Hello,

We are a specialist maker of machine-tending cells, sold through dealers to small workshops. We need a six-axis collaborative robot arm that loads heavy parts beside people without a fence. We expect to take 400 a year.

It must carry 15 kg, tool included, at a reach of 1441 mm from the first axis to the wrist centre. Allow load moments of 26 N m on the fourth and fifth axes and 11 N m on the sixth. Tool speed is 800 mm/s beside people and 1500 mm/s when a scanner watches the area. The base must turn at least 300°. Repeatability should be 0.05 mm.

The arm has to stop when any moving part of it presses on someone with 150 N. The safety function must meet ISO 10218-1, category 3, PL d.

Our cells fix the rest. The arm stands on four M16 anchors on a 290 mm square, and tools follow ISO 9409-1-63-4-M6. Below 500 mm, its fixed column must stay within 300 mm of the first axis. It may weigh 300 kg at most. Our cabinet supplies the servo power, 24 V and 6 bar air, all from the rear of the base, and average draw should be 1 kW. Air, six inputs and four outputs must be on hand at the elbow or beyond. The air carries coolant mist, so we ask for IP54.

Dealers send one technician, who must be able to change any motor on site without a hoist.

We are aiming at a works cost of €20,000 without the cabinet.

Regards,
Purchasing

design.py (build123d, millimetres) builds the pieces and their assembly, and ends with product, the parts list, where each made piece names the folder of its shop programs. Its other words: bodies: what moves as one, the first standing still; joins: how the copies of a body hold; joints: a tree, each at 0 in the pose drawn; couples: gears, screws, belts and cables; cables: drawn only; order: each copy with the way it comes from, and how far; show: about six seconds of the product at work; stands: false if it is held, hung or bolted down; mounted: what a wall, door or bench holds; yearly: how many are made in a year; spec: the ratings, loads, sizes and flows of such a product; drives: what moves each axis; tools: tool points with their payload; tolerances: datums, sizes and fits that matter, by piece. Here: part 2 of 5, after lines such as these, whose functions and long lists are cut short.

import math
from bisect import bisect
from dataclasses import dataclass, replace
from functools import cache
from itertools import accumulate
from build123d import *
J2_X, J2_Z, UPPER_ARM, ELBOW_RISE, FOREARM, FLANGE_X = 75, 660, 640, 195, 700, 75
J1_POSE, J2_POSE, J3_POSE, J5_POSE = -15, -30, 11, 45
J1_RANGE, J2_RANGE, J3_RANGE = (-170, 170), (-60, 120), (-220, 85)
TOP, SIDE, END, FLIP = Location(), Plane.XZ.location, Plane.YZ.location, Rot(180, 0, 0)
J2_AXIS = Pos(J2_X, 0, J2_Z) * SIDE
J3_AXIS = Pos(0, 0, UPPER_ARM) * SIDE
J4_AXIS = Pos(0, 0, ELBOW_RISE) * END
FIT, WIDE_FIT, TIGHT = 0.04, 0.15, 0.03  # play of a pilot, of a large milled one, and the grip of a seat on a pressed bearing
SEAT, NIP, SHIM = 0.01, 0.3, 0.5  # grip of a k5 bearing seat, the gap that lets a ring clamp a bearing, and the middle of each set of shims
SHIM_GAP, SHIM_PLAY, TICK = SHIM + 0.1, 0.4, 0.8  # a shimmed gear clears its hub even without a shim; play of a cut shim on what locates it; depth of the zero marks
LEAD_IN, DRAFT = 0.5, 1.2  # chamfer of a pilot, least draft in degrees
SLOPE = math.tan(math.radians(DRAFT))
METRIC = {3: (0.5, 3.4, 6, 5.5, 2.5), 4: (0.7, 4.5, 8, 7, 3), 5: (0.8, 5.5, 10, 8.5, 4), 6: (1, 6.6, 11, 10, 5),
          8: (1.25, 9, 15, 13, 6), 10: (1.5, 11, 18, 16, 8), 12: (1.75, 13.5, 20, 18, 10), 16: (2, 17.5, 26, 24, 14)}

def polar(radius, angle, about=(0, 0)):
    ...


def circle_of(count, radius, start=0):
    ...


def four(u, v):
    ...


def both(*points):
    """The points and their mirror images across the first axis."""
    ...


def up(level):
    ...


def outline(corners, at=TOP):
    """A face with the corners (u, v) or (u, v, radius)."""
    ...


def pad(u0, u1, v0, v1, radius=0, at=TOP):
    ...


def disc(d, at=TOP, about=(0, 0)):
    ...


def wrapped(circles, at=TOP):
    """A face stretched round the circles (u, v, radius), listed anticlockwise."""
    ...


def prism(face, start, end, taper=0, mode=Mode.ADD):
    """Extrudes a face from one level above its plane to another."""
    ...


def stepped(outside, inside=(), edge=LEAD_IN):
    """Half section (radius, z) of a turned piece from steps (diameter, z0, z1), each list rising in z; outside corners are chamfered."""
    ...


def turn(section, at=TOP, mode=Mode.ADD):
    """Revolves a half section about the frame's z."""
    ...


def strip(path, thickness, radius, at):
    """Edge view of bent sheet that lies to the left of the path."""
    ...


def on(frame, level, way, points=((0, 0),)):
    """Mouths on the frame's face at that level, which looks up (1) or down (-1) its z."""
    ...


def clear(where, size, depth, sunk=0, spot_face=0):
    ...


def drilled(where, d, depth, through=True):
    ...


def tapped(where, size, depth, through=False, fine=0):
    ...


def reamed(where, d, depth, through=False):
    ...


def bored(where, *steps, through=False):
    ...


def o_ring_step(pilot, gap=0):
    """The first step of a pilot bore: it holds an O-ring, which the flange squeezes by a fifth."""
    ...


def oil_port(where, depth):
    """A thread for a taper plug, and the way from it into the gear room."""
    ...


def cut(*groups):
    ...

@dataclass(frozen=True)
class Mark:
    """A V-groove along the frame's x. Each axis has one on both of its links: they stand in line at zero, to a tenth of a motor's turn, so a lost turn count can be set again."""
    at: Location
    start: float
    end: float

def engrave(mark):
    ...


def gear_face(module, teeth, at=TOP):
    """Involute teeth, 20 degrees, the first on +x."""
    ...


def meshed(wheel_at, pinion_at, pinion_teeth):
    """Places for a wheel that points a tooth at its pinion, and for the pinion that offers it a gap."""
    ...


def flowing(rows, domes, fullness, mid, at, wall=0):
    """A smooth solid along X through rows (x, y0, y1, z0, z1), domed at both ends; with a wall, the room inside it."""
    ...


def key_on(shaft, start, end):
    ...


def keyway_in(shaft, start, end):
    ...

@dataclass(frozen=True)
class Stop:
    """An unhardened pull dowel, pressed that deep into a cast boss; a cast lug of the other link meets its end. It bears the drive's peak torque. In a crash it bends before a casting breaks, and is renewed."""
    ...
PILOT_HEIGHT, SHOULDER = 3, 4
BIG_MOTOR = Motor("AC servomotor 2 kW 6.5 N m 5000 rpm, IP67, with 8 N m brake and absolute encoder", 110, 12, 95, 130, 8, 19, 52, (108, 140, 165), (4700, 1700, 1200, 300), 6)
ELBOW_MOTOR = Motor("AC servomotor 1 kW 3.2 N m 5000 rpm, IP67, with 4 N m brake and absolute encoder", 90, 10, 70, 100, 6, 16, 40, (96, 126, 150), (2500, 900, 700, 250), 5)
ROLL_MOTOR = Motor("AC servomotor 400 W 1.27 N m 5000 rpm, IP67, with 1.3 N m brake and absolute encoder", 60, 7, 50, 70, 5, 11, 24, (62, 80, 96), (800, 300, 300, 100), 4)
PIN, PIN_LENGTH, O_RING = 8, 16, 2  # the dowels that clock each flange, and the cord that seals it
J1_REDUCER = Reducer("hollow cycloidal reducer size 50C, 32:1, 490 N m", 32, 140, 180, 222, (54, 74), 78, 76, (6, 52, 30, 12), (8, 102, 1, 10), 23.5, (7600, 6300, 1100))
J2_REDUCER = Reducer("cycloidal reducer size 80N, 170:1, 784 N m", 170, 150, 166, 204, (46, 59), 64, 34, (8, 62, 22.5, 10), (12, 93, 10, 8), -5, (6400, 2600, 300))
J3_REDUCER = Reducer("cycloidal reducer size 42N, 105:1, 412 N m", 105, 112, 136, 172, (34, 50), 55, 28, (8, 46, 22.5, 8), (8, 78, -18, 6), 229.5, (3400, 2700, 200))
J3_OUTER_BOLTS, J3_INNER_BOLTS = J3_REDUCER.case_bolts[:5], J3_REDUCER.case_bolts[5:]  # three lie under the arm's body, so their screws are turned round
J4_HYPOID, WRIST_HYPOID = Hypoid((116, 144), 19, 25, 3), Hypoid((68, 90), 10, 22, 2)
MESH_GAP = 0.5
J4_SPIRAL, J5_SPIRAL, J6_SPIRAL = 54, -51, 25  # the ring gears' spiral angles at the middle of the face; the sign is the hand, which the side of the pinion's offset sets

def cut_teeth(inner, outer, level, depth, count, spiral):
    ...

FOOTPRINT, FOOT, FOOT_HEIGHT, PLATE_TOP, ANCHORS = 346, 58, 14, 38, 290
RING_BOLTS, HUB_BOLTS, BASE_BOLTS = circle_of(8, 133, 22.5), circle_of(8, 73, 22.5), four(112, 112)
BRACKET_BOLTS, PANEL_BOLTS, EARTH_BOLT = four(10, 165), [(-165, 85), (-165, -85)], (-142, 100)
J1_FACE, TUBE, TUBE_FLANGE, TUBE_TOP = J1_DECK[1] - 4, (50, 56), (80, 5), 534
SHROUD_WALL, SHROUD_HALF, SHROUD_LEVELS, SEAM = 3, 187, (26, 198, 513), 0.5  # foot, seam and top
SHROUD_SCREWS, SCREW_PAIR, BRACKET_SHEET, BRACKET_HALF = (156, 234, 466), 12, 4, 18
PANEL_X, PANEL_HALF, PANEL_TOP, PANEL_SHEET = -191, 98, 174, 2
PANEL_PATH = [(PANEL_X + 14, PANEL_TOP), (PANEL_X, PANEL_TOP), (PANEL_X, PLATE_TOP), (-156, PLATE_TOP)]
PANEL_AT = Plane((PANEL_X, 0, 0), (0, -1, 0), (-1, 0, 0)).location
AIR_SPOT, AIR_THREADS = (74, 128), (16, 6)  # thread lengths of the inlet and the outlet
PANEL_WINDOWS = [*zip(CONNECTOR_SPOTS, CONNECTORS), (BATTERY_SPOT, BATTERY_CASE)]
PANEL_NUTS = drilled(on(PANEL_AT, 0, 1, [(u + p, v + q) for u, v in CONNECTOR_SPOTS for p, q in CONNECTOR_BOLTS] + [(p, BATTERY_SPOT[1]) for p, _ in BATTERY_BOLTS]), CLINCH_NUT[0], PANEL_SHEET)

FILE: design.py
PANEL_HOLES = [clear(on(TOP, PLATE_TOP + PANEL_SHEET, 1, PANEL_BOLTS), 5, PANEL_SHEET), drilled(on(PANEL_AT, 0, 1, [AIR_SPOT]), 12, PANEL_SHEET)]
INSERT_FLANGE = 4


def panel_window(spot, size):
    return pad(-size[0] / 2 - 0.5, size[0] / 2 + 0.5, -size[1] / 2 - 0.5, size[1] / 2 + 0.5, 2, PANEL_AT * Pos(*spot))


def make_connector_panel():
    with BuildPart() as panel:
        prism(strip(PANEL_PATH, PANEL_SHEET, PANEL_SHEET, SIDE), -PANEL_HALF, PANEL_HALF)
        for window in PANEL_WINDOWS:
            prism(panel_window(*window), 0, -PANEL_SHEET, mode=Mode.SUBTRACT)
        cut(PANEL_NUTS, *PANEL_HOLES)
    return panel.part


def make_panel_insert(size, bolts, pins=()):
    """A flanged connector or battery case that passes through the panel."""
    u, v = size[0] / 2, size[1] / 2
    with BuildPart() as insert:
        reach = [max(half + 4, abs(bolt) + 5) for half, bolt in zip((u, v), bolts[0])]
        prism(pad(-reach[0], reach[0], -reach[1], reach[1], 4), 0, INSERT_FLANGE)
        prism(pad(-u, u, -v, v, 4), -size[3], size[2])
        if pins:
            prism(pad(3 - u, u - 3, 3 - v, v - 3, 2), INSERT_FLANGE, size[2], mode=Mode.SUBTRACT)
            prism(pad(u - 13, u - 9, v - 5.5, v - 2), INSERT_FLANGE, size[2])  # the key
            columns, rows, pitch, d = pins
            with Locations(up(INSERT_FLANGE)), GridLocations(pitch, pitch, columns, rows):
                Cylinder(d / 2, 7, align=(Align.CENTER, Align.CENTER, Align.MIN))
        cut(clear(on(TOP, INSERT_FLANGE, 1, bolts), 4, INSERT_FLANGE))
    return insert.part


def make_air_coupling(thread):
    with BuildPart() as coupling:
        turn(stepped([(12, -thread, 0), (11, 0, 13)], [(6, -thread, 13)], edge=0))
        prism(outline(circle_of(6, 9.8)), 0, 4)
        prism(disc(6), -thread, 13, mode=Mode.SUBTRACT)
    return coupling.part


# ---------------------------------------------------------------- J1 gears
J1_MODULE, J1_TEETH, J1_GEAR_LEVELS, J1_MOTOR_ANGLE = 1.5, (28, 96), (493, 509), 113.5
J1_MOTOR_SPOT = polar(J1_MODULE * sum(J1_TEETH) / 2, J1_MOTOR_ANGLE)
CENTRE_GEAR_AT, J1_PINION_AT = meshed((0, 0), J1_MOTOR_SPOT, J1_TEETH[0])
SLEEVE_FLANGE, SLEEVE_TOP, SLEEVE_BORE, SLEEVE_BOLTS = 104, J1_GEAR_LEVELS[0] + 3, 60, circle_of(6, 45)
CENTRE_BEARING, CENTRE_BEARING_Z, TUBE_SEAL = (65, 85, 10), J1_GEAR_LEVELS[1] + 3, (56, 70, 8)
CENTRE_FLOAT = 1  # the reducer locates the centre gear along its axis, so the bearing floats in the turret
TUBE_SEAL_Z = CENTRE_BEARING_Z + CENTRE_BEARING[2] + CENTRE_FLOAT
SLEEVE_THREADS = tapped(on(TOP, SLEEVE_TOP - J1_FACE, 1, SLEEVE_BOLTS), 6, 12)
CENTRE_GEAR_HOLES = clear(on(TOP, J1_GEAR_LEVELS[1], 1, SLEEVE_BOLTS), 6, J1_GEAR_LEVELS[1] - SLEEVE_TOP, 6.5)


def make_j1_input_sleeve():
    top, d = SLEEVE_TOP - J1_FACE, J1_REDUCER.hollow
    with BuildPart() as sleeve:
        turn(stepped([(d, 24, 30), (d + 6, 30, 40), (d, 40, top - 18), (SLEEVE_FLANGE, top - 18, top)], [(SLEEVE_BORE, 24, top)]))
        cut(SLEEVE_THREADS)
    return sleeve.part


def centre_gear_section(stock=0):
    (low, high), top = J1_GEAR_LEVELS, CENTRE_BEARING_Z + CENTRE_BEARING[2] - 1
    return stepped([(J1_MODULE * (J1_TEETH[1] + 2), low, high), (CENTRE_BEARING[0] + 6, high, CENTRE_BEARING_Z), (CENTRE_BEARING[0] + SEAT + 2 * stock, CENTRE_BEARING_Z, top)],
                   [(SLEEVE_FLANGE - 2 * stock, low, SLEEVE_TOP), (SLEEVE_BORE - 1, SLEEVE_TOP, top)])


def toothed(module, teeth, low, high):
    """Hobs the rim of the piece in hand."""
    prism(disc(module * (teeth + 6)).cut(gear_face(module, teeth)).face(), low, high, mode=Mode.SUBTRACT)


def make_centre_gear():
    with BuildPart() as gear:
        turn(centre_gear_section())
        toothed(J1_MODULE, J1_TEETH[1], *J1_GEAR_LEVELS)
        cut(CENTRE_GEAR_HOLES)
    return gear.part


@dataclass(frozen=True)
class Spur:
    """A keyed spur gear: the teeth stand on z = 0, the hub above them."""
    module: float
    teeth: int
    width: float
    bore: int
    hub: float
    length: float

    def section(self, stock=0):
        hub = [(self.hub, self.width, self.length)] * (self.length > self.width)
        return stepped([(self.module * (self.teeth + 2), 0, self.width), *hub], [(self.bore - 2 * stock, 0, self.length)], edge=0.3)


def make_spur(g):
    with BuildPart() as gear:
        turn(g.section())
        toothed(g.module, g.teeth, 0, g.width)
        keyway_in(g.bore, 0, g.length)
    return gear.part


J1_PINION = Spur(J1_MODULE, J1_TEETH[0], 18, BIG_MOTOR.shaft, 32, BIG_MOTOR.shaft_length - SHOULDER + 1)

# ---------------------------------------------------------------- turret
TURRET_Z, SKIRT, RIM, RIM_LEVELS, DECK, DECK_TOP = J1_FACE + J1_REDUCER.flange_levels[1], 260, 366, (516, 524), 294, 533
J1_MOTOR_Z, GEAR_ROOM, PINION_ROOM, J1_DOG = 545, (156, 514), (52, 481), (145.5, 22)  # the rib that meets the J1 stop: its tip and its width
SHOULDER_RADIUS, SHOULDER_WALL, CUP_BORE, CUP_RIM, TURRET_REAR = 108, (30, 54), 202, 95, -90
J2_FACE, J2_STOP_RADIUS, J2_EAR, J2_STOP, J2_LUG = SHOULDER_WALL[1] - 3, 125, (54, 72), Stop(25, 75, 38), (40, 26)
J2_STOPS = [polar(J2_STOP_RADIUS, 90 - angle) for angle in (J2_RANGE[0] - 17, J2_RANGE[1] + 17)]
RIM_BOLTS, COVER_BRACKET_BOLTS = circle_of(6, 140, 15), [(38, 98), (38, 114)]
J1_MOTOR_AT = Pos(*J1_MOTOR_SPOT, J1_MOTOR_Z) * Rot(0, 0, -90) * FLIP
J2_MOTOR_AT = J2_AXIS * up(SHOULDER_WALL[0]) * Rot(0, 0, 90)
JUNCTION, JUNCTION_BOLTS = (-94, -68, -26, 26, 118), [(-87, 19), (-75, 19)]  # x, y and height of the harness junction
HARNESS, HARNESS_EXIT, CLIP, CLIP_SPOTS = 19, (-7, 625), (24, 20, 2, 19), [(-45, -130), (12, -130)]  # the clips' outside, width, foot and reach to the screw
CLIP_BOLTS, J2_MARK_ANGLE = [(x, y + CLIP[3]) for x, y in CLIP_SPOTS], 25
TURRET_MARK = Mark(J2_AXIS * Rot(0, 0, J2_MARK_ANGLE) * up(CUP_RIM), CUP_BORE / 2 - 1, SHOULDER_RADIUS)

COVER_WALL, COVER_Y, COVER_FOOT, COVER_SEAM, COVER_EDGE = 3, (-44, 162), DECK_TOP + 2, 18, 36
COVER_REAR, COVER_FRONT, COVER_TOP, COVER_ROUNDS, COVER_LEANS = -102, 197, 758, (80, 92), (DRAFT, 4.5, 7)  # leans: rear, front, top
COVER_GAP, TURRET_LUG, LUG_EYE, VENT_SPOT, TRANSPORT_BOLTS = 5.5, (-130, 584), (-109, 563), (-8, 551), [(5, 571), (23, 554)]
TURRET_CROWN, J2_INPUT_ROOM = COVER_TOP - COVER_GAP - 1, 44


def on_cover(face, along, wall=COVER_WALL, y=-37):
    """A frame on the shoulder cover's rear (0), front (1) or top (2) face, z outward."""
    lean = math.radians(COVER_LEANS[face])
    way = [Vector(-1, 0, 0), Vector(1, 0, 0), Vector(0, 0, 1)][face]
    spot = [Vector(COVER_REAR, y, along), Vector(COVER_FRONT, y, along), Vector(along, y, COVER_TOP)][face]
    normal = way * math.cos(lean) + Vector(0, math.sin(lean), 0)
    return Plane(spot - way * (y - COVER_Y[0]) * math.tan(lean) - normal * wall, z_dir=normal).location


COVER_POSTS = {"front": [(1, 578), (2, 40), (2, 90)], "rear": [(0, 600), (2, 2)]}
COVER_SIDE_SCREWS = {"front": [(36, 556), (36, 605)], "rear": [(-14, 648)]}
VENT_THREAD = tapped(on(SIDE, CUP_RIM - 4, 1, [VENT_SPOT]), 10, 10, fine=1)
TURRET_HOLES = {
    "under": [bored(on(TOP, TURRET_Z, -1), (J1_REDUCER.body, 5), (GEAR_ROOM[0], GEAR_ROOM[1] - TURRET_Z), (CENTRE_BEARING[1], TUBE_SEAL_Z - TURRET_Z),
                    (TUBE_SEAL[1], TUBE_SEAL_Z + TUBE_SEAL[2] - TURRET_Z), (TUBE[1] + 2, J1_MOTOR_Z - TURRET_Z), through=True),
              tapped(on(TOP, TURRET_Z, -1, J1_REDUCER.case_bolts), 10, 19), reamed(on(TOP, TURRET_Z, -1, [polar(J1_REDUCER.case_screws[1], J1_REDUCER.case_pin_angle)]), PIN, PIN_LENGTH / 2 + 1)],
    "rim": [tapped(on(TOP, RIM_LEVELS[1], -1, RIM_BOLTS), 5, DECK_TOP - RIM_LEVELS[1], True)],
    "top": [bored(on(TOP, J1_MOTOR_Z, 1, [J1_MOTOR_SPOT]), o_ring_step(BIG_MOTOR.pilot), (BIG_MOTOR.pilot, 4), (PINION_ROOM[0], J1_MOTOR_Z - PINION_ROOM[1])),
            tapped(on(J1_MOTOR_AT, 0, -1, BIG_MOTOR.bolts), 8, 15)],
    "deck": [tapped(on(TOP, DECK_TOP, 1, COVER_BRACKET_BOLTS + CLIP_BOLTS), 5, 12), tapped(on(TOP, J1_MOTOR_Z, 1, JUNCTION_BOLTS), 5, 10)],
    "motor": [bored(on(J2_AXIS, SHOULDER_WALL[0], -1), o_ring_step(BIG_MOTOR.pilot), (BIG_MOTOR.pilot, 4), (J2_INPUT_ROOM, J2_FACE - SHOULDER_WALL[0]), through=True), tapped(on(J2_MOTOR_AT, 0, -1, BIG_MOTOR.bolts), 8, 15),
              clear(on(J2_AXIS, SHOULDER_WALL[0], -1, J2_REDUCER.carrier_bolts), 10, J2_FACE - SHOULDER_WALL[0], 11)],
    "cup": [bored(on(J2_AXIS, SHOULDER_WALL[1], 1), (J2_REDUCER.carrier, SHOULDER_WALL[1] - J2_FACE)), reamed(on(J2_AXIS, J2_FACE, 1, J2_REDUCER.carrier_pin), PIN, PIN_LENGTH / 2 + 1),
            J2_STOP.holes(on(J2_AXIS, J2_EAR[1], 1, J2_STOPS))],
    "side": [VENT_THREAD, tapped(on(SIDE, CUP_RIM - 4, 1, TRANSPORT_BOLTS), 8, 14)],
    "vent": [drilled(on(SIDE, CUP_RIM - 4, 1, [VENT_SPOT]), 6, 34, False), drilled(on(TOP, GEAR_ROOM[1], -1, [(VENT_SPOT[0], -60)]), 6, VENT_SPOT[1] - GEAR_ROOM[1] + 3, False)],
    "eye": [drilled(on(SIDE, J2_EAR[1] - 6, 1, [LUG_EYE]), 14, J2_EAR[1] - 8 + COVER_Y[0])],
    "oil": oil_port(on(TOP, TURRET_CROWN, 1, [(J2_X, -SHOULDER_WALL[0] - 9)]), TURRET_CROWN - J2_Z - J2_INPUT_ROOM / 2 + 2),  # J2's grease inlet
    "posts": [tapped(on(on_cover(*post), 0, 1), 4, 10) for posts in COVER_POSTS.values() for post in posts]}


def skirt_outline():
    with BuildSketch() as skirt:
        Circle(SKIRT / 2)
        add(pad(0, J1_DOG[0], -J1_DOG[1] / 2, J1_DOG[1] / 2, 3))
        fillet([corner for corner in skirt.vertices() if math.isclose(abs(corner.Y), J1_DOG[1] / 2) and corner.X < SKIRT / 2], 11)
    return skirt.face()


def turret_casting(stock=0):
    half = BIG_MOTOR.flange / 2
    with BuildPart() as turret:
        turn([(0, RIM_LEVELS[1] - stock), (DECK / 2, RIM_LEVELS[1] - stock), (DECK / 2, DECK_TOP, 3), (0, DECK_TOP)])
        prism(skirt_outline(), RIM_LEVELS[1], TURRET_Z - stock, taper=1.5)
        prism(pad(-half, half, -half, half, 10, Pos(*J1_MOTOR_SPOT)), RIM_LEVELS[1], J1_MOTOR_Z + stock, taper=DRAFT)
        prism(pad(JUNCTION[0], 40, -40, 40, 10), DECK_TOP - 5, J1_MOTOR_Z, taper=DRAFT)
        foot = DECK_TOP - 5
        rear, front, crown, edge = COVER_REAR + COVER_GAP, COVER_FRONT - COVER_GAP, TURRET_CROWN, 1 - COVER_Y[0]
        prism(outline([(rear, foot), (120, foot), (front, 556, 20), (front, crown, COVER_ROUNDS[1] - COVER_GAP), (rear, crown, COVER_ROUNDS[0] - COVER_GAP)], SIDE), SHOULDER_WALL[0], edge)
        prism(outline([(TURRET_REAR, foot), (40, foot), (40, 640), (-20, 690, 10), (TURRET_REAR, 690, 30)], SIDE), edge, J2_EAR[1] - 2)
        prism(outline([(TURRET_LUG[0] + 8, foot), (TURRET_REAR + 5, foot), (TURRET_REAR + 5, TURRET_LUG[1]), (TURRET_LUG[0], TURRET_LUG[1], 24)], SIDE), edge + 1, J2_EAR[1] - 6)
        prism(outline([(-28, foot), (108, foot), (146, 590, 10), (-28, 590, 10)], SIDE), edge, CUP_RIM - 4)
        turn([(0, edge), (SHOULDER_RADIUS, edge), (SHOULDER_RADIUS, CUP_RIM, 2), (0, CUP_RIM)], J2_AXIS)
        for spot in J2_STOPS:
            prism(wrapped([(*spot, J2_EAR[0] / 2), (spot[0] * 0.7, spot[1] * 0.7, J2_EAR[0] / 2 + 8)], J2_AXIS), SHOULDER_WALL[0], J2_EAR[1])
            prism(disc(J2_STOP.d + 14, J2_AXIS, spot), SHOULDER_WALL[0], SHOULDER_WALL[0] - 5, taper=20)
        for post in sum(COVER_POSTS.values(), []):
            prism(disc(11, on_cover(*post)), 0, -8)
        prism(disc(CUP_BORE, J2_AXIS), SHOULDER_WALL[1], CUP_RIM, mode=Mode.SUBTRACT)
        prism(disc(GEAR_ROOM[0] - 6), TURRET_Z - stock, GEAR_ROOM[1] - 3, mode=Mode.SUBTRACT)
        prism(disc(TUBE[1] - 6), TURRET_Z, J1_MOTOR_Z, mode=Mode.SUBTRACT)
        if stock:
            prism(pad(-half, half, -half, half, 10, Pos(*J1_MOTOR_SPOT)), RIM_LEVELS[1], RIM_LEVELS[1] - stock)
            prism(pad(-half, half, -half, half, 10, J2_AXIS), SHOULDER_WALL[0], SHOULDER_WALL[0] - stock)
    return turret.part


def make_turret():
    with BuildPart() as turret:
        add(turret_casting())
        cut(*sum(TURRET_HOLES.values(), []))
        engrave(TURRET_MARK)
    return turret.part


RIM_HOLES = clear(on(TOP, 0, -1, RIM_BOLTS), 5, RIM_LEVELS[1] - RIM_LEVELS[0])


RIM_ACCESS, RIM_NOTCH = drilled(on(TOP, 0, -1, [polar(math.hypot(*BASE_BOLTS[0]), 45 - J1_POSE)]), 20, RIM_LEVELS[1] - RIM_LEVELS[0]), 2


def rim_face():
    with BuildSketch() as rim:
        Circle(RIM / 2)
        add(Face(skirt_outline().outer_wire().offset_2d(1)), mode=Mode.SUBTRACT)
        add(outline([(0, RIM_NOTCH - RIM / 2), (-2 * RIM_NOTCH, -RIM_NOTCH - RIM / 2), (2 * RIM_NOTCH, -RIM_NOTCH - RIM / 2)]), mode=Mode.SUBTRACT)
    return rim.face()


def make_turntable_rim():
    with BuildPart() as rim:
        prism(rim_face(), 0, RIM_LEVELS[1] - RIM_LEVELS[0])
        cut(RIM_HOLES, RIM_ACCESS)
    return rim.part


CLIP_HOLE = clear(on(TOP, CLIP[2], 1, [(0, CLIP[3])]), 5, CLIP[2])


def make_harness_clip():
    outside, width, foot, reach = CLIP
    with BuildPart() as clip:
        prism(pad(-width / 2, width / 2, 0, reach + 7, 3), 0, foot)
        prism(disc(outside, END, (0, outside / 2 + 0.5)), -width / 2, width / 2)
        prism(disc(HARNESS, END, (0, outside / 2 + 0.5)), -width / 2, width / 2, mode=Mode.SUBTRACT)
        cut(CLIP_HOLE)
    return clip.part


def make_vent():
    with BuildPart() as vent:
        turn([(2, -8), (VENT_THREAD.size / 2, -8), (VENT_THREAD.size / 2, 0), (15, 0), (15, 12, 3), (0, 12), (0, 6), (2, 6)])
    return vent.part


JUNCTION_HOLES = clear(on(TOP, JUNCTION[4], 1, JUNCTION_BOLTS), 5, JUNCTION[4], JUNCTION[4] - 12)


def make_harness_junction():
    with BuildPart() as junction:
        prism(pad(*JUNCTION[:4], 3), 0, JUNCTION[4])
        cut(JUNCTION_HOLES)
    return junction.part


# ---------------------------------------------------------------- shoulder covers
COVER_BRACKET_PATH = [(88, DECK_TOP), (COVER_Y[1] - COVER_WALL, DECK_TOP), (COVER_Y[1] - COVER_WALL, 658)]
COVER_BRACKET_OUTLINE = [(26, DECK_TOP), (50, DECK_TOP), (50, 598), (-10, 658), (-24, 658), (-24, 632), (26, 570)]  # it leans back, so that the J2 motor slides in past it
COVER_BRACKET_HOLES = [clear(on(TOP, DECK_TOP + BRACKET_SHEET, 1, COVER_BRACKET_BOLTS), 5, BRACKET_SHEET),
                       tapped(on(SIDE, COVER_WALL - COVER_Y[1], -1, sum(COVER_SIDE_SCREWS.values(), [])), 4, BRACKET_SHEET, True)]
HARNESS_GROMMET = (-22, 50, -36, 20, 10)  # from the harness down and up, to both sides, and its thickness
HARNESS_GROMMET_AT = Plane((COVER_REAR + (HARNESS_EXIT[0] - COVER_Y[0]) * SLOPE, *HARNESS_EXIT), (0, 0, 1), (-1, SLOPE, 0)).location


def harness_slot():
    """Open to the cover's edge, so that the cover comes off with the harness in place."""
    return wrapped([(*HARNESS_EXIT, HARNESS / 2 + 1.5), (COVER_Y[0] - 2, HARNESS_EXIT[1], HARNESS / 2 + 1.5)], END)


def cover_holes(half):
    wall = COVER_WALL + 0.15  # the thickest that a formed wall comes out
    return [clear(on(SIDE, COVER_WALL - COVER_Y[1] - wall, -1, COVER_SIDE_SCREWS[half]), 4, wall), *(clear(on(on_cover(*post), wall, 1), 4, wall) for post in COVER_POSTS[half])]


@cache
def shoulder_cover_body(wall):
    sections = []
    for y in (COVER_Y[0] - 15, COVER_Y[1] - wall):
        rear, front, top = ((y - COVER_Y[0]) * math.tan(math.radians(a)) + wall / math.cos(math.radians(a)) for a in COVER_LEANS)
        rounds = [r - wall - (y - COVER_Y[0]) * 0.08 for r in COVER_ROUNDS]
        sections.append(outline([(COVER_REAR + rear, COVER_FOOT - 20), (COVER_FRONT - front, COVER_FOOT - 20),
                                 (COVER_FRONT - front, COVER_TOP - top, rounds[1]), (COVER_REAR + rear, COVER_TOP - top, rounds[0])], SIDE * up(-y)))
    with BuildPart() as body:
        loft(sections, ruled=True)
        fillet([e for e in body.faces().sort_by(Axis.Y)[-1].edges() if e.center().Z > COVER_FOOT], COVER_EDGE - wall)
    return body.part


def shoulder_cover(x0, x1, holes):
    with BuildPart() as cover:
        add(shoulder_cover_body(0))
        add(shoulder_cover_body(COVER_WALL), mode=Mode.SUBTRACT)
        prism(pad(x0, x1, COVER_Y[0], COVER_Y[1] + 10), COVER_FOOT, COVER_TOP + 10, mode=Mode.INTERSECT)
        cut(*holes)
    return cover.part


def make_j2_motor_cover():
    return shoulder_cover(COVER_SEAM + SEAM, COVER_FRONT + 10, cover_holes("front"))


def make_j1_motor_cover():
    with BuildPart() as cover:
        add(shoulder_cover(COVER_REAR - 10, COVER_SEAM - SEAM, cover_holes("rear")))
        prism(harness_slot(), COVER_REAR - 1, COVER_REAR + COVER_WALL + 3, mode=Mode.SUBTRACT)
    return cover.part


def make_cover_bracket():
    with BuildPart() as bracket:
        prism(outline(COVER_BRACKET_OUTLINE, SIDE), 0, -COVER_Y[1])
        prism(strip(COVER_BRACKET_PATH, BRACKET_SHEET, BRACKET_SHEET, END), COVER_REAR, COVER_FRONT, mode=Mode.INTERSECT)
        cut(*COVER_BRACKET_HOLES)
    return bracket.part


def harness_grommet_face():
    return pad(*HARNESS_GROMMET[:4], 14).cut(disc(HARNESS)).face()


def make_harness_grommet():
    """Stuck on over the cover's slot, which it closes; it keeps the harness off the slot's edge, and is slit with a knife to go round it."""
    with BuildPart() as grommet:
        prism(harness_grommet_face(), 0, HARNESS_GROMMET[4])
    return grommet.part


# ---------------------------------------------------------------- upper arm
ARM_FACE, ARM_PARTING, ARM_WALL, ARM_FLANGES, ARM_DOMES = J2_FACE + J2_REDUCER.flange_levels[1], 132, 11, (206, 176), (85, 64)
# along the arm; front and back edge, counted backward; inner and outer side
ARM_ROWS = [(-85, -85, 82, 116, 200), (45, -68, 80, 116, 202), (90, -43, 82, 116, 202), (135, -25, 88, 116, 202), (190, -11, 97, 116, 201), (260, 0, 105, 116, 200),
            (335, 7, 110, 116, 200), (400, 7, 111, 116, 199), (455, 2, 109, 116, 198), (510, -9, 103, 116, 197), (560, -28, 92, 116, 195), (605, -50, 77, 116, 190), (704, -62, 66, 116, 184)]
ARM_JOINT = ARM_PARTING - 0.2  # where the mould parts, just off the widest line
ARM_FULLNESS, ARM_PLANE = (3.2, 4), Plane((0, 0, 0), (0, 0, 1), (0, -1, 0))
CORE_HOLES, CORE_PLUG = [(-58, 452), (-62, 401), (-54, 252), (-46, 197)], (25, 5)
ELBOW_DISH, DISH_RIM, SCOOP = (60, 158), (76, 186), (-42, 62, -110, -26, 166)
CLAMP_EARS, CLAMP_PITCH, CLAMP_LEVEL, CLAMP_SHEET = [((-107, 202), 5.5), ((-105, 514), -9)], 76, 166, 2  # middle and lean of each pair of ears
CLAMP_PLACES = [SIDE * Pos(*spot, CLAMP_LEVEL) * Rot(0, 0, lean) for spot, lean in CLAMP_EARS]
CLAMP_BOLTS = [(0, CLAMP_PITCH / 2), (0, -CLAMP_PITCH / 2)]
J3_STOP, J3_STOP_RADIUS, J3_BOSS, J3_LUG = Stop(20, 70, 36), 99, (17, 76), (30, 20)  # the radius and the level of the pins' boss on the elbow housing

# along the arm; width and depth; level of the tip
ARM_LUGS = [(J2_STOP_RADIUS, J2_LUG, J2_EAR[1] + J2_STOP.lever), (UPPER_ARM - J3_STOP_RADIUS, J3_LUG, J3_BOSS[1] + J3_STOP.lever)]
GREASE_ROOM, GREASE_LEVEL, GREASE_OUTLETS = (56, 15), ARM_FACE + 11, (-65, 139.5)  # behind each reducer, and the angles of the ways out of it
ARM_MARKS = [Mark(frame * Rot(0, 0, angle) * up(ARM_JOINT), d / 2 - 9, d / 2 + 1) for frame, angle, d in zip((SIDE, J3_AXIS), (J2_MARK_ANGLE, 90), ARM_FLANGES)]
J3_FACE = ARM_FACE - J3_REDUCER.flange_levels[1]
ARM_HOLES = {
    "inner": [bored(on(SIDE, ARM_FACE, -1), (J2_REDUCER.body, 7), GREASE_ROOM), bored(on(J3_AXIS, ARM_FACE, -1), (J3_REDUCER.body, 7), GREASE_ROOM),
              tapped(on(SIDE, ARM_FACE, -1, J2_REDUCER.case_bolts), 8, 14), tapped(on(J3_AXIS, ARM_FACE, -1, J3_INNER_BOLTS), 6, 16),
              reamed(on(SIDE, ARM_FACE, -1, J2_REDUCER.case_pin), PIN, ARM_PARTING - ARM_FACE, True), reamed(on(J3_AXIS, ARM_FACE, -1, J3_REDUCER.case_pin), PIN, PIN_LENGTH / 2 + 1),
              bored(on(SIDE, ARM_ROWS[0][3] - 2, -1, CORE_HOLES), (CORE_PLUG[0], CORE_PLUG[1] + 1))],
    "outer": [clear(on(J3_AXIS, ARM_PARTING, 1, J3_OUTER_BOLTS), 6, ARM_PARTING - ARM_FACE, 7), *(tapped(on(place, 0, 1, CLAMP_BOLTS), 5, 12) for place in CLAMP_PLACES)],
    "oil": [holes for frame, angle, d in zip((SIDE, J3_AXIS), GREASE_OUTLETS, ARM_FLANGES)
            for holes in oil_port(on(frame * Rot(0, 0, angle) * END, d / 2, 1, [(0, GREASE_LEVEL)]), (d - GREASE_ROOM[0]) / 2 + 2)]}


def lug_outline(along, size, grown=(0, 0)):
    u, v = (half / 2 + more for half, more in zip(size, grown))
    return pad(-u, u, along - v, along + v, 4 + grown[0], SIDE)


@cache
def arm_body(wall=0):
    return flowing(ARM_ROWS, ARM_DOMES, ARM_FULLNESS, ARM_PARTING, ARM_PLANE, wall)


def arm_hollows(grown=0):
    """Cuts the dish on J3 and the scoop below J2."""
    prism(disc(ELBOW_DISH[0] - 6 + 2 * grown, J3_AXIS), ELBOW_DISH[1] - grown, 215, taper=-6, mode=Mode.SUBTRACT)
    if not grown:
        prism(disc(DISH_RIM[0] - 2, J3_AXIS), DISH_RIM[1], 215, taper=-20, mode=Mode.SUBTRACT)
    u0, u1, v0, v1, floor = SCOOP
    prism(pad(u0 - grown, u1 + grown, v0, v1 + grown, 12, SIDE * Rot(0, 0, J2_POSE)), floor - grown, 215, taper=-4, mode=Mode.SUBTRACT)


@cache
def arm_room():
    with BuildPart() as room:
        add(arm_body(ARM_WALL))
        arm_hollows(ARM_WALL)
        for frame, d in zip((SIDE, J3_AXIS), ARM_FLANGES):
            prism(disc(d + 4, frame), ARM_FACE, ARM_PARTING + 3, mode=Mode.SUBTRACT)
        for along, size, _ in ARM_LUGS:
            prism(lug_outline(along, size, (6, 8)), ARM_FACE, ARM_PARTING + 3, mode=Mode.SUBTRACT)
        for place in CLAMP_PLACES:
            for spot in CLAMP_BOLTS:
                prism(disc(20, place, spot), -30, 20, mode=Mode.SUBTRACT)
        for spot in CORE_HOLES:
            prism(disc(CORE_PLUG[0] - 4, SIDE, spot), ARM_FACE, ARM_PARTING + 10)
    return room.part


@cache
def arm_outside(stock=0):
    with BuildPart() as arm:
        add(arm_body())
        prism(disc(DISH_RIM[0], J3_AXIS), DISH_RIM[1], ELBOW_DISH[1], taper=-8)
        arm_hollows()
        for frame, d in zip((SIDE, J3_AXIS), ARM_FLANGES):
            turn([(0, ARM_FACE - stock), (d / 2 - 0.6, ARM_FACE - stock), (d / 2, ARM_JOINT), (0, ARM_JOINT)], frame)
        for (along, size, tip), to_flange in zip(ARM_LUGS, (-7, 7)):
            prism(lug_outline(along, size), ARM_JOINT, tip, taper=DRAFT)
            prism(lug_outline(along + to_flange, size, (2, 9)), ARM_JOINT, ARM_FACE + 1, taper=3)  # the lug's foot runs into the flange
        for place in CLAMP_PLACES:
            for spot in CLAMP_BOLTS:
                prism(wrapped([(*spot, 9), (spot[0] + 24, spot[1], 15)], place), ARM_JOINT - CLAMP_LEVEL, 0, taper=2)
        for spot in CORE_HOLES:
            prism(disc(CORE_PLUG[0] + 12, SIDE, spot), ARM_ROWS[0][3] + 6, ARM_ROWS[0][3] - 2, taper=10)
    return arm.part


def make_upper_arm():
    with BuildPart() as arm:
        add(arm_outside())
        add(arm_room(), mode=Mode.SUBTRACT)
        cut(*sum(ARM_HOLES.values(), []))
        for mark in ARM_MARKS:
            engrave(mark)
    return arm.part


def make_core_plug():
    """A sheet cup, drawn as it is once driven in."""
    r, depth = CORE_PLUG[0] / 2 + 0.05, CORE_PLUG[1]
    with BuildPart() as plug:
        turn([(0, 0), (r, 0, 1.5), (r, depth), (r - 1, depth), (r - 1, 1, 0.5), (0, 1)])
    return plug.part


CLAMP_GAP = HARNESS - 1  # the hook pinches the sleeve, and two screws close its mouth
CLAMP_PATH = [(2, CLAMP_GAP + 2 * CLAMP_SHEET), (-34, CLAMP_GAP + 2 * CLAMP_SHEET), (-34, 0), (6, 0)]
CLAMP_HOOK, CLAMP_BACK, CLAMP_HOLES = 30, -12, clear(on(TOP, CLAMP_SHEET, 1, CLAMP_BOLTS), 5, CLAMP_SHEET)
HARNESS_IN_CLAMP = (CLAMP_PATH[1][0] + CLAMP_SHEET + HARNESS / 2, 0, CLAMP_SHEET + CLAMP_GAP / 2)
LIP_BOLTS = [(-6, 8), (-6, -8)]
LIP_HOLES, LIP_THREADS = clear(on(TOP, CLAMP_PATH[0][1], 1, LIP_BOLTS), 3, CLAMP_SHEET), tapped(on(TOP, 0, -1, LIP_BOLTS), 3, CLAMP_SHEET, True)


def make_harness_clamp():
    with BuildPart() as clamp:
        prism(strip(CLAMP_PATH, CLAMP_SHEET, CLAMP_SHEET, SIDE), -CLAMP_HOOK / 2, CLAMP_HOOK / 2)
        prism(pad(CLAMP_BACK, CLAMP_PATH[-1][0], -CLAMP_PITCH / 2 - 8, CLAMP_PITCH / 2 + 8, 3), 0, CLAMP_SHEET)
        cut(CLAMP_HOLES, LIP_HOLES, LIP_THREADS)
    return clamp.part


# ---------------------------------------------------------------- elbow housing and J4 drive
ELBOW_PLATE, ELBOW_RADIUS, ELBOW_CHIN, ELBOW_JAW = (30, J3_FACE + 4), 72, 80, 42
DRUM, DRUM_RADII, DRUM_PAD = (105, 222), (100, 80), (168, 32, 115)  # the pad's front end, half width and height
RING_ROOM, PARTITION, PARTITION_LEVELS, BEARING_SHOULDER = 148, 166, (128, 136), (120, 200)
J4_BEARING, J4_FRONT_SEAL, J4_REAR_SEAL, J4_BORE = (90, 130, 16), (100, 115, 9), (58, 72, 8), 50
FRONT_RING, FRONT_RING_END, HUB_END, REAR_PLATE = 152, 240, 244, (190, 3)
J4_BEARING_END = DRUM[1] + 2  # it stands proud of the drum and centres the front ring
J4_BEARING_X = J4_BEARING_END - J4_BEARING[2]
J4_PLANE, J4_SLANT, CARRIER_FACE, CARRIER_PLATE, CARRIER_OUTLINE = 166, 28, 104, 10, (-56, 56, -83, 83)
# The J4 drive's frame: z along its shafts, outward and down; y across them, outward and up.
J4_DRIVE = Plane((J4_PLANE, 0, ELBOW_RISE), (-1, 0, 0), (0, *polar(1, -J4_SLANT))).location
J4_MODULE, J4_TEETH, J4_HYPOID_RATIO = 1, (22, 90), 15
J4_SHAFT_SPOT = (0, J4_HYPOID.offset)
J4_MOTOR_SPOT = (0, J4_HYPOID.offset - J4_MODULE * sum(J4_TEETH) / 2)
J4_WHEEL_AT, J4_PINION_AT = meshed(J4_SHAFT_SPOT, J4_MOTOR_SPOT, J4_TEETH[0])
J4_MOTOR_AT = J4_DRIVE * Pos(*J4_MOTOR_SPOT, CARRIER_FACE + CARRIER_PLATE) * Rot(0, 0, -90) * FLIP
TAPER_BEARING, TAPER_LEVELS, CARRIER_BOSS, WHEEL_ROOM = (15, 35, 11.75), (106, 123.75), (48, 152), (96, 87)
J4_PINION = Spur(J4_MODULE, J4_TEETH[0], 11, ROLL_MOTOR.shaft, 18, ROLL_MOTOR.shaft_length - SHOULDER + 1)
J4_WHEEL = Spur(J4_MODULE, J4_TEETH[1], 10, TAPER_BEARING[0], 24, 16)
J4_WHEEL_LEVEL = TAPER_LEVELS[0] - SHIM - J4_WHEEL.length
CARRIER_BOLTS, J4_COVER_BOLTS = [(44, 68), (-44, 68), (-44, -66), (44, -66)], four(50, 45)
CARRIER_PINS, CARRIER_PIN = [(46, -12), (-46, -20)], (6, 12)  # pressed into the carrier on the bench, and shut in between two blind holes
FRONT_RING_BOLTS, PARTITION_BOLTS, REAR_PLATE_BOLTS = circle_of(8, 70.5, 22.5), circle_of(6, 78.5, 0), circle_of(6, 90, 0)
HUB_CIRCLE, HUB_DOWEL = 37.5, (6, 12)  # a diamond pin in each face of the hub clocks the forearm and the ring gear
FOREARM_BOLTS, RING_GEAR_BOLTS, HUB_DOWELS = circle_of(8, HUB_CIRCLE, 22.5), circle_of(8, HUB_CIRCLE)[1:], [(HUB_CIRCLE, 0)]
J3_MOTOR_AT = SIDE * up(ELBOW_PLATE[0])
J3_STOPS = [polar(J3_STOP_RADIUS, angle) for angle in (J3_RANGE[1] - 90 + 16.5, J3_RANGE[0] + 270 - 16.5)]
J3_INPUT_ROOM, ELBOW_MARK = 38, Mark(SIDE * Rot(0, 0, 90) * up(ELBOW_PLATE[1]), ELBOW_RADIUS - 12, ELBOW_RADIUS)
J3_COVER_BOLTS, TOOL_BOSS = both((-10, 63), (40, 63)), [(112, 52), (128, 70)]
BUTTON_SPOTS, BUTTON, BUTTON_PLATE_BOLTS, BUTTON_SHEET = [(122, -15), (122, 15)], (16, 28), [(154, -18), (154, 18)], 2
ELBOW_BOX_AT, ELBOW_BOX, ELBOW_BOX_BOLTS = SIDE * Pos(134, -14, ELBOW_PLATE[0]) * Rot(0, 0, 18), (90, 44, 40), [(-34, 8), (6, 10)]
BREAKOUT_AT, BREAKOUT_BOLTS, BREAKOUT_AXIS = SIDE * Pos(210, 60, ELBOW_PLATE[1]) * Rot(0, 0, 32), [(6, 20), (-14, -16)], 22
CABLE_WELLS, GROMMET = [(120, 6), (120, -16)], (18, 21)  # each takes one lead of the wrist and one of the buttons
WRIST_LEAD, BUTTON_LEAD, WELL_LANES = 9, 3, (-2.5, 5.5)
J4_OIL_PORTS, J4_OIL_LEVEL = [(45, 16), (-38, 45)], 94  # filler and drain: across the J4 drive, and depth


def on_drive(across, level):
    """A point of the J4 drive's frame, as seen along the forearm from the J4 axis."""
    spot = (J4_DRIVE * Pos(0, across, level)).position
    return spot.Y, spot.Z - ELBOW_RISE


ELBOW_HOLES = {
    "reducer": [bored(on(SIDE, ELBOW_PLATE[1], 1), (J3_REDUCER.carrier, ELBOW_PLATE[1] - J3_FACE)), reamed(on(SIDE, J3_FACE, 1, J3_REDUCER.carrier_pin), PIN, PIN_LENGTH / 2 + 1),
                J3_STOP.holes(on(SIDE, J3_BOSS[1], 1, J3_STOPS)), tapped(on(SIDE, ELBOW_PLATE[1] + 8, 1, TOOL_BOSS), 6, 12), tapped(on(BREAKOUT_AT, 0, 1, BREAKOUT_BOLTS), 5, 13)],
    "motor": [bored(on(SIDE, ELBOW_PLATE[0], -1), o_ring_step(ELBOW_MOTOR.pilot), (ELBOW_MOTOR.pilot, 4), (J3_INPUT_ROOM, J3_FACE - ELBOW_PLATE[0]), through=True), tapped(on(J3_MOTOR_AT, 0, -1, ELBOW_MOTOR.bolts), 6, 13),
              clear(on(SIDE, ELBOW_PLATE[0], -1, J3_REDUCER.carrier_bolts), 8, J3_FACE - ELBOW_PLATE[0], 9)],
    "covers": [tapped(on(SIDE, ELBOW_PLATE[0], -1, J3_COVER_BOLTS), 4, 10), tapped(on(ELBOW_BOX_AT, 0, -1, ELBOW_BOX_BOLTS), 4, 10)],
    "rear": [bored(on(J4_AXIS, DRUM[0], -1), (PARTITION, PARTITION_LEVELS[1] - DRUM[0])), tapped(on(J4_AXIS, PARTITION_LEVELS[1], -1, PARTITION_BOLTS), 4, 10),
             tapped(on(J4_AXIS, DRUM[0], -1, REAR_PLATE_BOLTS), 4, 9)],
    "front": [bored(on(J4_AXIS, DRUM[1], 1), o_ring_step(J4_BEARING[1], NIP), (J4_BEARING[1], DRUM[1] - J4_BEARING_X)), tapped(on(J4_AXIS, DRUM[1], 1, FRONT_RING_BOLTS), 4, 10)],
    "carrier": [bored(on(J4_DRIVE, CARRIER_FACE, 1, [J4_SHAFT_SPOT]), (WHEEL_ROOM[0], CARRIER_FACE - WHEEL_ROOM[1])), bored(on(J4_DRIVE, CARRIER_FACE, 1, [J4_MOTOR_SPOT]), (30, 23)),
                bored(on(J4_DRIVE, WHEEL_ROOM[1], 1, [J4_SHAFT_SPOT]), (J4_HYPOID.tips + 2.5, 28)), tapped(on(J4_DRIVE, CARRIER_FACE, 1, CARRIER_BOLTS), 6, 15),
                reamed(on(J4_DRIVE, CARRIER_FACE, 1, CARRIER_PINS), CARRIER_PIN[0], CARRIER_PIN[1] / 2 + NIP)],
    "top": [drilled(on(TOP, ELBOW_RISE + DRUM_PAD[2], 1, BUTTON_SPOTS), 21, 38), tapped(on(TOP, ELBOW_RISE + DRUM_PAD[2], 1, BUTTON_PLATE_BOLTS), 4, 10)],
    "well": [drilled(on(TOP, 60, -1, CABLE_WELLS), GROMMET[0], 58)],
    "grease": oil_port(on(TOP, ELBOW_RADIUS, 1, [(0, -47)]), ELBOW_RADIUS - J3_INPUT_ROOM / 2 + 2),  # J3's inlet
    "oil": [holes for across, depth in J4_OIL_PORTS for holes in oil_port(on(J4_AXIS, DRUM[1], 1, [on_drive(across, J4_OIL_LEVEL)]), depth)]}


def elbow_neck(stock):
    """The block under the drum that the J4 carrier bolts to."""
    low, high = CARRIER_OUTLINE[2:]
    chin = on_drive(low, CARRIER_FACE)
    with BuildPart() as neck:
        prism(outline([on_drive(high, 10), on_drive(high, CARRIER_FACE + stock), *[on_drive(low, CARRIER_FACE + stock)] * bool(stock), chin, (1 - ELBOW_PLATE[1], chin[1]), (1 - ELBOW_PLATE[1], 0)], J4_AXIS), DRUM[0] + 3, DRUM[1])
        flank = neck.faces().sort_by(Axis(J4_DRIVE.position, Plane(J4_DRIVE).y_dir))[-1]
        fillet(flank.edges().filter_by(Axis(J4_DRIVE.position, Plane(J4_DRIVE).z_dir)), 12)
    return neck.part


def elbow_plate():
    top, r = ELBOW_RISE - 50, ELBOW_RADIUS
    with BuildPart() as plate:
        prism(outline([(-r, -r, r - 0.1), (ELBOW_CHIN, -r, 40), (DRUM[1], ELBOW_JAW, 30), (DRUM[1], top), (DRUM[0] + 3, top), (DRUM[0] + 3, r, 16), (-r, r, r - 0.1)], SIDE), *ELBOW_PLATE)
        fillet([e for e in plate.faces().sort_by(Axis.Y)[0].edges() if e.center().Z < top - 1], 4)
    return plate.part


def elbow_casting(stock=0):
    (rear, front), (full, nose), (pad_end, pad_half, pad_top) = DRUM, DRUM_RADII, DRUM_PAD
    with BuildPart() as elbow:
        turn([(0, rear - 40), (full, rear - 40), (full, 182, 70), (nose, front), *[(nose, front + stock)] * bool(stock), (0, front + stock)], J4_AXIS)
        loft([pad(rear - 22, pad_end + spread, -pad_half - spread, pad_half + spread, 6 + spread / 2, up(ELBOW_RISE + pad_top - drop)) for spread, drop in ((24, 42), (0, 0))])
        fillet(elbow.edges(Select.NEW), 10)
        split(bisect_by=Plane.YZ.offset(rear - stock))
        add(elbow_neck(stock))
        add(elbow_plate())
        prism(wrapped([(*spot, 9) for spot in TOOL_BOSS], SIDE), ELBOW_PLATE[1] - 2, ELBOW_PLATE[1] + 8, taper=10)
        prism(wrapped([(*spot, J3_BOSS[0]) for spot in J3_STOPS], SIDE), ELBOW_PLATE[1] - 5, J3_BOSS[1], taper=2)
        prism(outline([(116, 10, 6), (150, 22, 10), (186, 56, 5), (116, 56, 6)], SIDE), ELBOW_PLATE[0], ELBOW_PLATE[0] + 14, taper=5, mode=Mode.SUBTRACT)
        turn(stepped([(PARTITION - 6, rear - stock, PARTITION_LEVELS[1] - 3), (RING_ROOM, PARTITION_LEVELS[1] - 3, BEARING_SHOULDER[1]), (BEARING_SHOULDER[0], BEARING_SHOULDER[1], front + 5)], edge=0),
             J4_AXIS, Mode.SUBTRACT)
        if stock:
            prism(disc(2 * ELBOW_RADIUS - 12, SIDE), ELBOW_PLATE[0], ELBOW_PLATE[0] - stock)
    return elbow.part


def make_elbow_housing():
    with BuildPart() as elbow:
        add(elbow_casting())
        cut(*sum(ELBOW_HOLES.values(), []))
        engrave(ELBOW_MARK)
    return elbow.part


CARRIER_TOP = CARRIER_FACE + CARRIER_PLATE
CARRIER_HOLES = {
    "inner": [bored(on(TOP, CARRIER_FACE, -1, [J4_SHAFT_SPOT]), (TAPER_BEARING[1] - TIGHT, TAPER_LEVELS[0] + TAPER_BEARING[2] - CARRIER_FACE), (30, TAPER_LEVELS[1] - CARRIER_FACE), through=True),
              reamed(on(TOP, CARRIER_FACE, -1, CARRIER_PINS), CARRIER_PIN[0], CARRIER_PIN[1] / 2), tapped(on(TOP, CARRIER_FACE, -1, J4_COVER_BOLTS), 4, CARRIER_PLATE, True),
              tapped(on(Pos(*J4_MOTOR_SPOT), CARRIER_FACE, -1, ROLL_MOTOR.bolts), 5, CARRIER_PLATE, True)],
    "outer": [bored(on(TOP, CARRIER_BOSS[1], 1, [J4_SHAFT_SPOT]), (TAPER_BEARING[1] - TIGHT, CARRIER_BOSS[1] - TAPER_LEVELS[1])),
              bored(on(TOP, CARRIER_TOP, 1, [J4_MOTOR_SPOT]), o_ring_step(ROLL_MOTOR.pilot), (ROLL_MOTOR.pilot, 4), (30, CARRIER_PLATE), through=True), clear(on(TOP, CARRIER_TOP, 1, CARRIER_BOLTS), 6, CARRIER_PLATE, 6.2)]}


def j4_carrier_casting(stock=0):
    with BuildPart() as carrier:
        prism(pad(*CARRIER_OUTLINE, 12), CARRIER_TOP, CARRIER_FACE - stock, taper=DRAFT)
        if stock:
            prism(pad(*CARRIER_OUTLINE, 12), CARRIER_TOP, CARRIER_TOP + stock)
        prism(disc(CARRIER_BOSS[0], about=J4_SHAFT_SPOT), CARRIER_TOP, CARRIER_BOSS[1], taper=DRAFT)
    return carrier.part


def make_j4_carrier():
    with BuildPart() as carrier:
        add(j4_carrier_casting())
        cut(*sum(CARRIER_HOLES.values(), []))
    return carrier.part


LOCKNUT, J4_SHAFT_END = (24, 8.6), 145  # the nut sets the tapered bearings and is never drawn tight, so it has a nylon insert


def make_j4_hypoid_pinion():
    (tip, heel), d = J4_HYPOID.reach, TAPER_BEARING[0]
    with BuildPart() as pinion:
        turn([(0, tip), (J4_HYPOID.head / 2 - 2, tip), (J4_HYPOID.head / 2, tip + 6), (J4_HYPOID.head / 2, heel + 8), (J4_HYPOID.tips / 2, heel + 11), (J4_HYPOID.tips / 2, J4_WHEEL_LEVEL), (d / 2, J4_WHEEL_LEVEL),
              (d / 2, J4_SHAFT_END - 0.5), (d / 2 - 0.5, J4_SHAFT_END), (0, J4_SHAFT_END)])
        key_on(d, J4_WHEEL_LEVEL + 1, J4_WHEEL_LEVEL + J4_WHEEL.length - 1)
    return pinion.part


RING_WEB, RING_SEAT, J4_SHIM_X = 10, 102, J4_BEARING_X - SHIM  # from the bearing to the screws' heads; the face that clamps the bearing through the shim
J4_RING_HOLES = clear(on(TOP, J4_BEARING_X - RING_WEB, -1, RING_GEAR_BOLTS), 6, RING_WEB - SHIM)


def make_j4_ring_gear():
    (inner, outer), face, web = J4_HYPOID.ring, J4_PLANE + J4_HYPOID.head / 2 + MESH_GAP, J4_BEARING_X - RING_WEB
    with BuildPart() as ring:
        turn([(J4_REAR_SEAL[0] / 2, web), (48, web), (inner / 2, face + 8), (inner / 2, face), (outer / 2, face), (outer / 2, face + 14), (RING_SEAT / 2, J4_BEARING_X - 5),
              (RING_SEAT / 2, J4_SHIM_X), (J4_REAR_SEAL[0] / 2, J4_SHIM_X)])
        cut_teeth(inner, outer, face, J4_HYPOID.depth, 3 * J4_HYPOID_RATIO, J4_SPIRAL)
        cut(J4_RING_HOLES, reamed(on(TOP, J4_SHIM_X, 1, HUB_DOWELS), HUB_DOWEL[0], RING_WEB - SHIM, True))
    return ring.part


def j4_shim_face():
    holes = [disc(METRIC[6][1], about=spot) for spot in RING_GEAR_BOLTS] + [disc(HUB_DOWEL[0] + SHIM_PLAY, about=spot) for spot in HUB_DOWELS]
    return disc(RING_SEAT).cut(disc(J4_REAR_SEAL[0] + SHIM_PLAY), *holes).face()


def make_j4_ring_gear_shim():
    """Cut from 0.3 to 0.7 thick, and picked to set the J4 hypoid pair. It hangs on the hub's neck and its pin until the gear follows."""
    with BuildPart() as shim:
        prism(j4_shim_face(), 0, SHIM)
    return shim.part


HUB_PILOT, HUB_FACE = 60, J4_BEARING_X + SHIM_GAP
HUB_TRACKS = [(J4_REAR_SEAL[0], PARTITION_LEVELS[0] - 2, HUB_FACE), (J4_BEARING[0] + SEAT, HUB_FACE, J4_BEARING_END), (J4_FRONT_SEAL[0], J4_BEARING_END, HUB_END)]
HUB_SECTION = stepped([*HUB_TRACKS, (HUB_PILOT - FIT, HUB_END, HUB_END + 3)], [(J4_BORE, HUB_TRACKS[0][1], HUB_END + 3)])
J4_HUB_HOLES = [clear(on(TOP, HUB_FACE, -1, FOREARM_BOLTS), 6, HUB_END - HUB_FACE, 8.8), tapped(on(TOP, HUB_FACE, -1, RING_GEAR_BOLTS), 6, 12),
                *(reamed(on(TOP, *face, HUB_DOWELS), HUB_DOWEL[0], HUB_DOWEL[1] / 2) for face in ((HUB_FACE, -1), (HUB_END, 1)))]
FRONT_RING_SECTION = stepped([(FRONT_RING, DRUM[1] + NIP, FRONT_RING_END)], [(J4_BEARING[1] + WIDE_FIT, DRUM[1] + NIP, J4_BEARING_END), (J4_FRONT_SEAL[1] - 3, J4_BEARING_END, FRONT_RING_END - J4_FRONT_SEAL[2]),
                                                                              (J4_FRONT_SEAL[1], FRONT_RING_END - J4_FRONT_SEAL[2], FRONT_RING_END)])
FRONT_RING_HOLES = clear(on(TOP, FRONT_RING_END, 1, FRONT_RING_BOLTS), 4, FRONT_RING_END - DRUM[1], 6)
FRONT_RING_MARK = Mark(Rot(0, 0, 180) * up(FRONT_RING_END), J4_FRONT_SEAL[1] / 2 + 2, FRONT_RING / 2)
PARTITION_SECTION = stepped([(PARTITION - WIDE_FIT, *PARTITION_LEVELS), (J4_REAR_SEAL[1] + 16, PARTITION_LEVELS[1], PARTITION_LEVELS[1] + 3)],
                            [(J4_REAR_SEAL[1], PARTITION_LEVELS[0], PARTITION_LEVELS[1]), (J4_REAR_SEAL[0] + 4, PARTITION_LEVELS[1], PARTITION_LEVELS[1] + 3)])
PARTITION_HOLES = clear(on(TOP, PARTITION_LEVELS[0], -1, PARTITION_BOLTS), 4, PARTITION_LEVELS[1] - PARTITION_LEVELS[0])
REAR_PLATE_HOLES = clear(on(TOP, 0, -1, REAR_PLATE_BOLTS), 4, REAR_PLATE[1])


def turned_piece(section, *holes, mark=None):
    with BuildPart() as piece:
        turn(section)
        cut(*holes)
        if mark:
            engrave(mark)
    return piece.part


def make_j4_hub():
    return turned_piece(HUB_SECTION, *J4_HUB_HOLES)


def make_drum_front_ring():
    return turned_piece(FRONT_RING_SECTION, FRONT_RING_HOLES, mark=FRONT_RING_MARK)


def make_drum_partition():
    return turned_piece(PARTITION_SECTION, PARTITION_HOLES)


def make_drum_rear_plate():
    with BuildPart() as plate:
        prism(disc(REAR_PLATE[0]), 0, REAR_PLATE[1])
        cut(REAR_PLATE_HOLES)
    return plate.part


PAD_Z = ELBOW_RISE + DRUM_PAD[2]
BUTTON_PLATE_PATH = [(DRUM[0] - 7, PAD_Z - 34), (DRUM[0] - 7, PAD_Z), (DRUM_PAD[0] - 3, PAD_Z)]
BUTTON_PLATE_HOLES = [clear(on(TOP, PAD_Z + BUTTON_SHEET, 1, BUTTON_PLATE_BOLTS), 4, BUTTON_SHEET), drilled(on(TOP, PAD_Z + BUTTON_SHEET, 1, BUTTON_SPOTS), BUTTON[0], BUTTON_SHEET)]


def make_button_plate():
    with BuildPart() as plate:
        prism(strip(BUTTON_PLATE_PATH, BUTTON_SHEET, BUTTON_SHEET, SIDE), -DRUM_PAD[1], DRUM_PAD[1])
        cut(*BUTTON_PLATE_HOLES)
    return plate.part


def make_button():
    body, cap = BUTTON
    with BuildPart() as button:
        turn([(0, -24), (body / 2, -24), (body / 2, 0), (cap / 2, 0), (cap / 2, 21, 11), (0, 21)])
    return button.part


ELBOW_BOX_HOLES = clear(on(TOP, -ELBOW_BOX[2], -1, ELBOW_BOX_BOLTS), 4, ELBOW_BOX[2], ELBOW_BOX[2] - 8)
AIR_OUTLET, AIR_INLET = (28, -10), (-10, -30)  # on the box's outer face, and on its end
AIR_WAYS = [tapped(on(TOP, -ELBOW_BOX[2], -1, [AIR_OUTLET]), 12, 12, fine=1), drilled(on(END, ELBOW_BOX[0] / 2, 1, [AIR_INLET]), 6, ELBOW_BOX[0] / 2 - AIR_OUTLET[0])]
BREAKOUT_HOLES = clear(on(TOP, 5, 1, BREAKOUT_BOLTS), 5, 5)


def make_elbow_connector_box():
    u, v = ELBOW_BOX[0] / 2, ELBOW_BOX[1] / 2
    with BuildPart() as box:
        prism(pad(-u, u, -v, v, 3), 0, -ELBOW_BOX[2])
        cut(ELBOW_BOX_HOLES, *AIR_WAYS)
    return box.part


def make_grommet():
    neck, collar = GROMMET
    with BuildPart() as grommet:
        turn(stepped([(collar, -2, 0), (neck + 0.3, 0, 7)]))
        cut(*(drilled(on(TOP, 7, 1, [(lane, 0)]), d, 9) for lane, d in zip(WELL_LANES, (WRIST_LEAD, BUTTON_LEAD))))
    return grommet.part


def make_tool_socket():
    with BuildPart() as socket:
        prism(pad(0, 12, -19, 9, 2), -2, -22)
    return socket.part


def make_harness_breakout():
    with BuildPart() as breakout:
        prism(wrapped([(*BREAKOUT_BOLTS[1], 6), (14, 0, 12), (*BREAKOUT_BOLTS[0], 6)]), 0, 5)
        prism(pad(0, 18, -8, 8, 3), 5, BREAKOUT_AXIS)
        turn(stepped([(HARNESS + 3, -4, 6), (HARNESS + 9, 6, 28)], edge=1), up(BREAKOUT_AXIS) * END)
        cut(BREAKOUT_HOLES)
    return breakout.part


# ---------------------------------------------------------------- moulded motor covers; each opens downward on z = 0
MOULD_WALL, EAR = 2.5, 3
J3_COVER, J3_COVER_AT = (56, 170), SIDE * up(ELBOW_PLATE[0]) * FLIP
J4_COVER, J4_COVER_AT = (43, -81, 80, 103, 46), J4_DRIVE * up(CARRIER_TOP)  # half width, its ends, its height, and the height of its low end
J3_COVER_HOLES = clear(on(TOP, EAR, 1, J3_COVER_BOLTS), 4, EAR)
J4_COVER_HOLES = clear(on(TOP, EAR, 1, J4_COVER_BOLTS), 4, EAR)


def j3_cover_body(wall):
    half = J3_COVER[0] - wall
    with BuildPart() as body:
        prism(pad(-half, half + 9, -half, half, 15 - wall), 0, J3_COVER[1] - wall, taper=1.6)
        fillet(body.faces().sort_by(Axis.Z)[-1].edges(), 8 - wall)
    return body.part


def j4_cover_body(wall):
    half, low, high, top, eave = J4_COVER
    with BuildPart() as body:
        prism(pad(wall - half, half - wall, low + wall, high - wall, 10 - wall), 0, top - wall, taper=1.6)
        split(bisect_by=Plane((0, high, eave), z_dir=(0, *polar(1, 48))).offset(-wall), keep=Keep.BOTTOM)
        fillet([e for e in body.edges() if e.bounding_box().min.Z > eave - 10], 5 - wall)
    return body.part


def cover_notch(name):
    """The slot in a cover's rim where its leads enter."""
    at = {"J3": Pos(J3_COVER[0] + 9, 0) * END, "J4": Pos(0, J4_COVER[1]) * SIDE}[name]
    return Solid.extrude(outline([(-13, -1), (13, -1), (11, 18, 6), (-11, 18, 6)], at * up(-6)), Plane(at).z_dir * 8)


def make_j3_motor_cover():
    with BuildPart() as cover:
        add(j3_cover_body(0))
        for v in (J3_COVER_BOLTS[0][1], -J3_COVER_BOLTS[0][1]):
            prism(pad(J3_COVER_BOLTS[0][0] - 7, J3_COVER_BOLTS[1][0] + 7, *sorted((v * 0.8, v * 1.11)), 5), 0, EAR, taper=2)
        add([j3_cover_body(MOULD_WALL), cover_notch("J3")], mode=Mode.SUBTRACT)
        cut(J3_COVER_HOLES)
    return cover.part


def make_j4_motor_cover():
    with BuildPart() as cover:
        add(j4_cover_body(0))
        for u, v in J4_COVER_BOLTS[::3]:
            prism(pad(-u - 6, u + 6, v - 8, v + 8, 5), 0, EAR, taper=2)
        add([j4_cover_body(MOULD_WALL), cover_notch("J4")], mode=Mode.SUBTRACT)
        cut(J4_COVER_HOLES)
    return cover.part


# ---------------------------------------------------------------- forearm
FORE_TUBE, TUBE_MOUTH, FORE_WALL, FORE_FLANGE = 108, 425, 6, 22
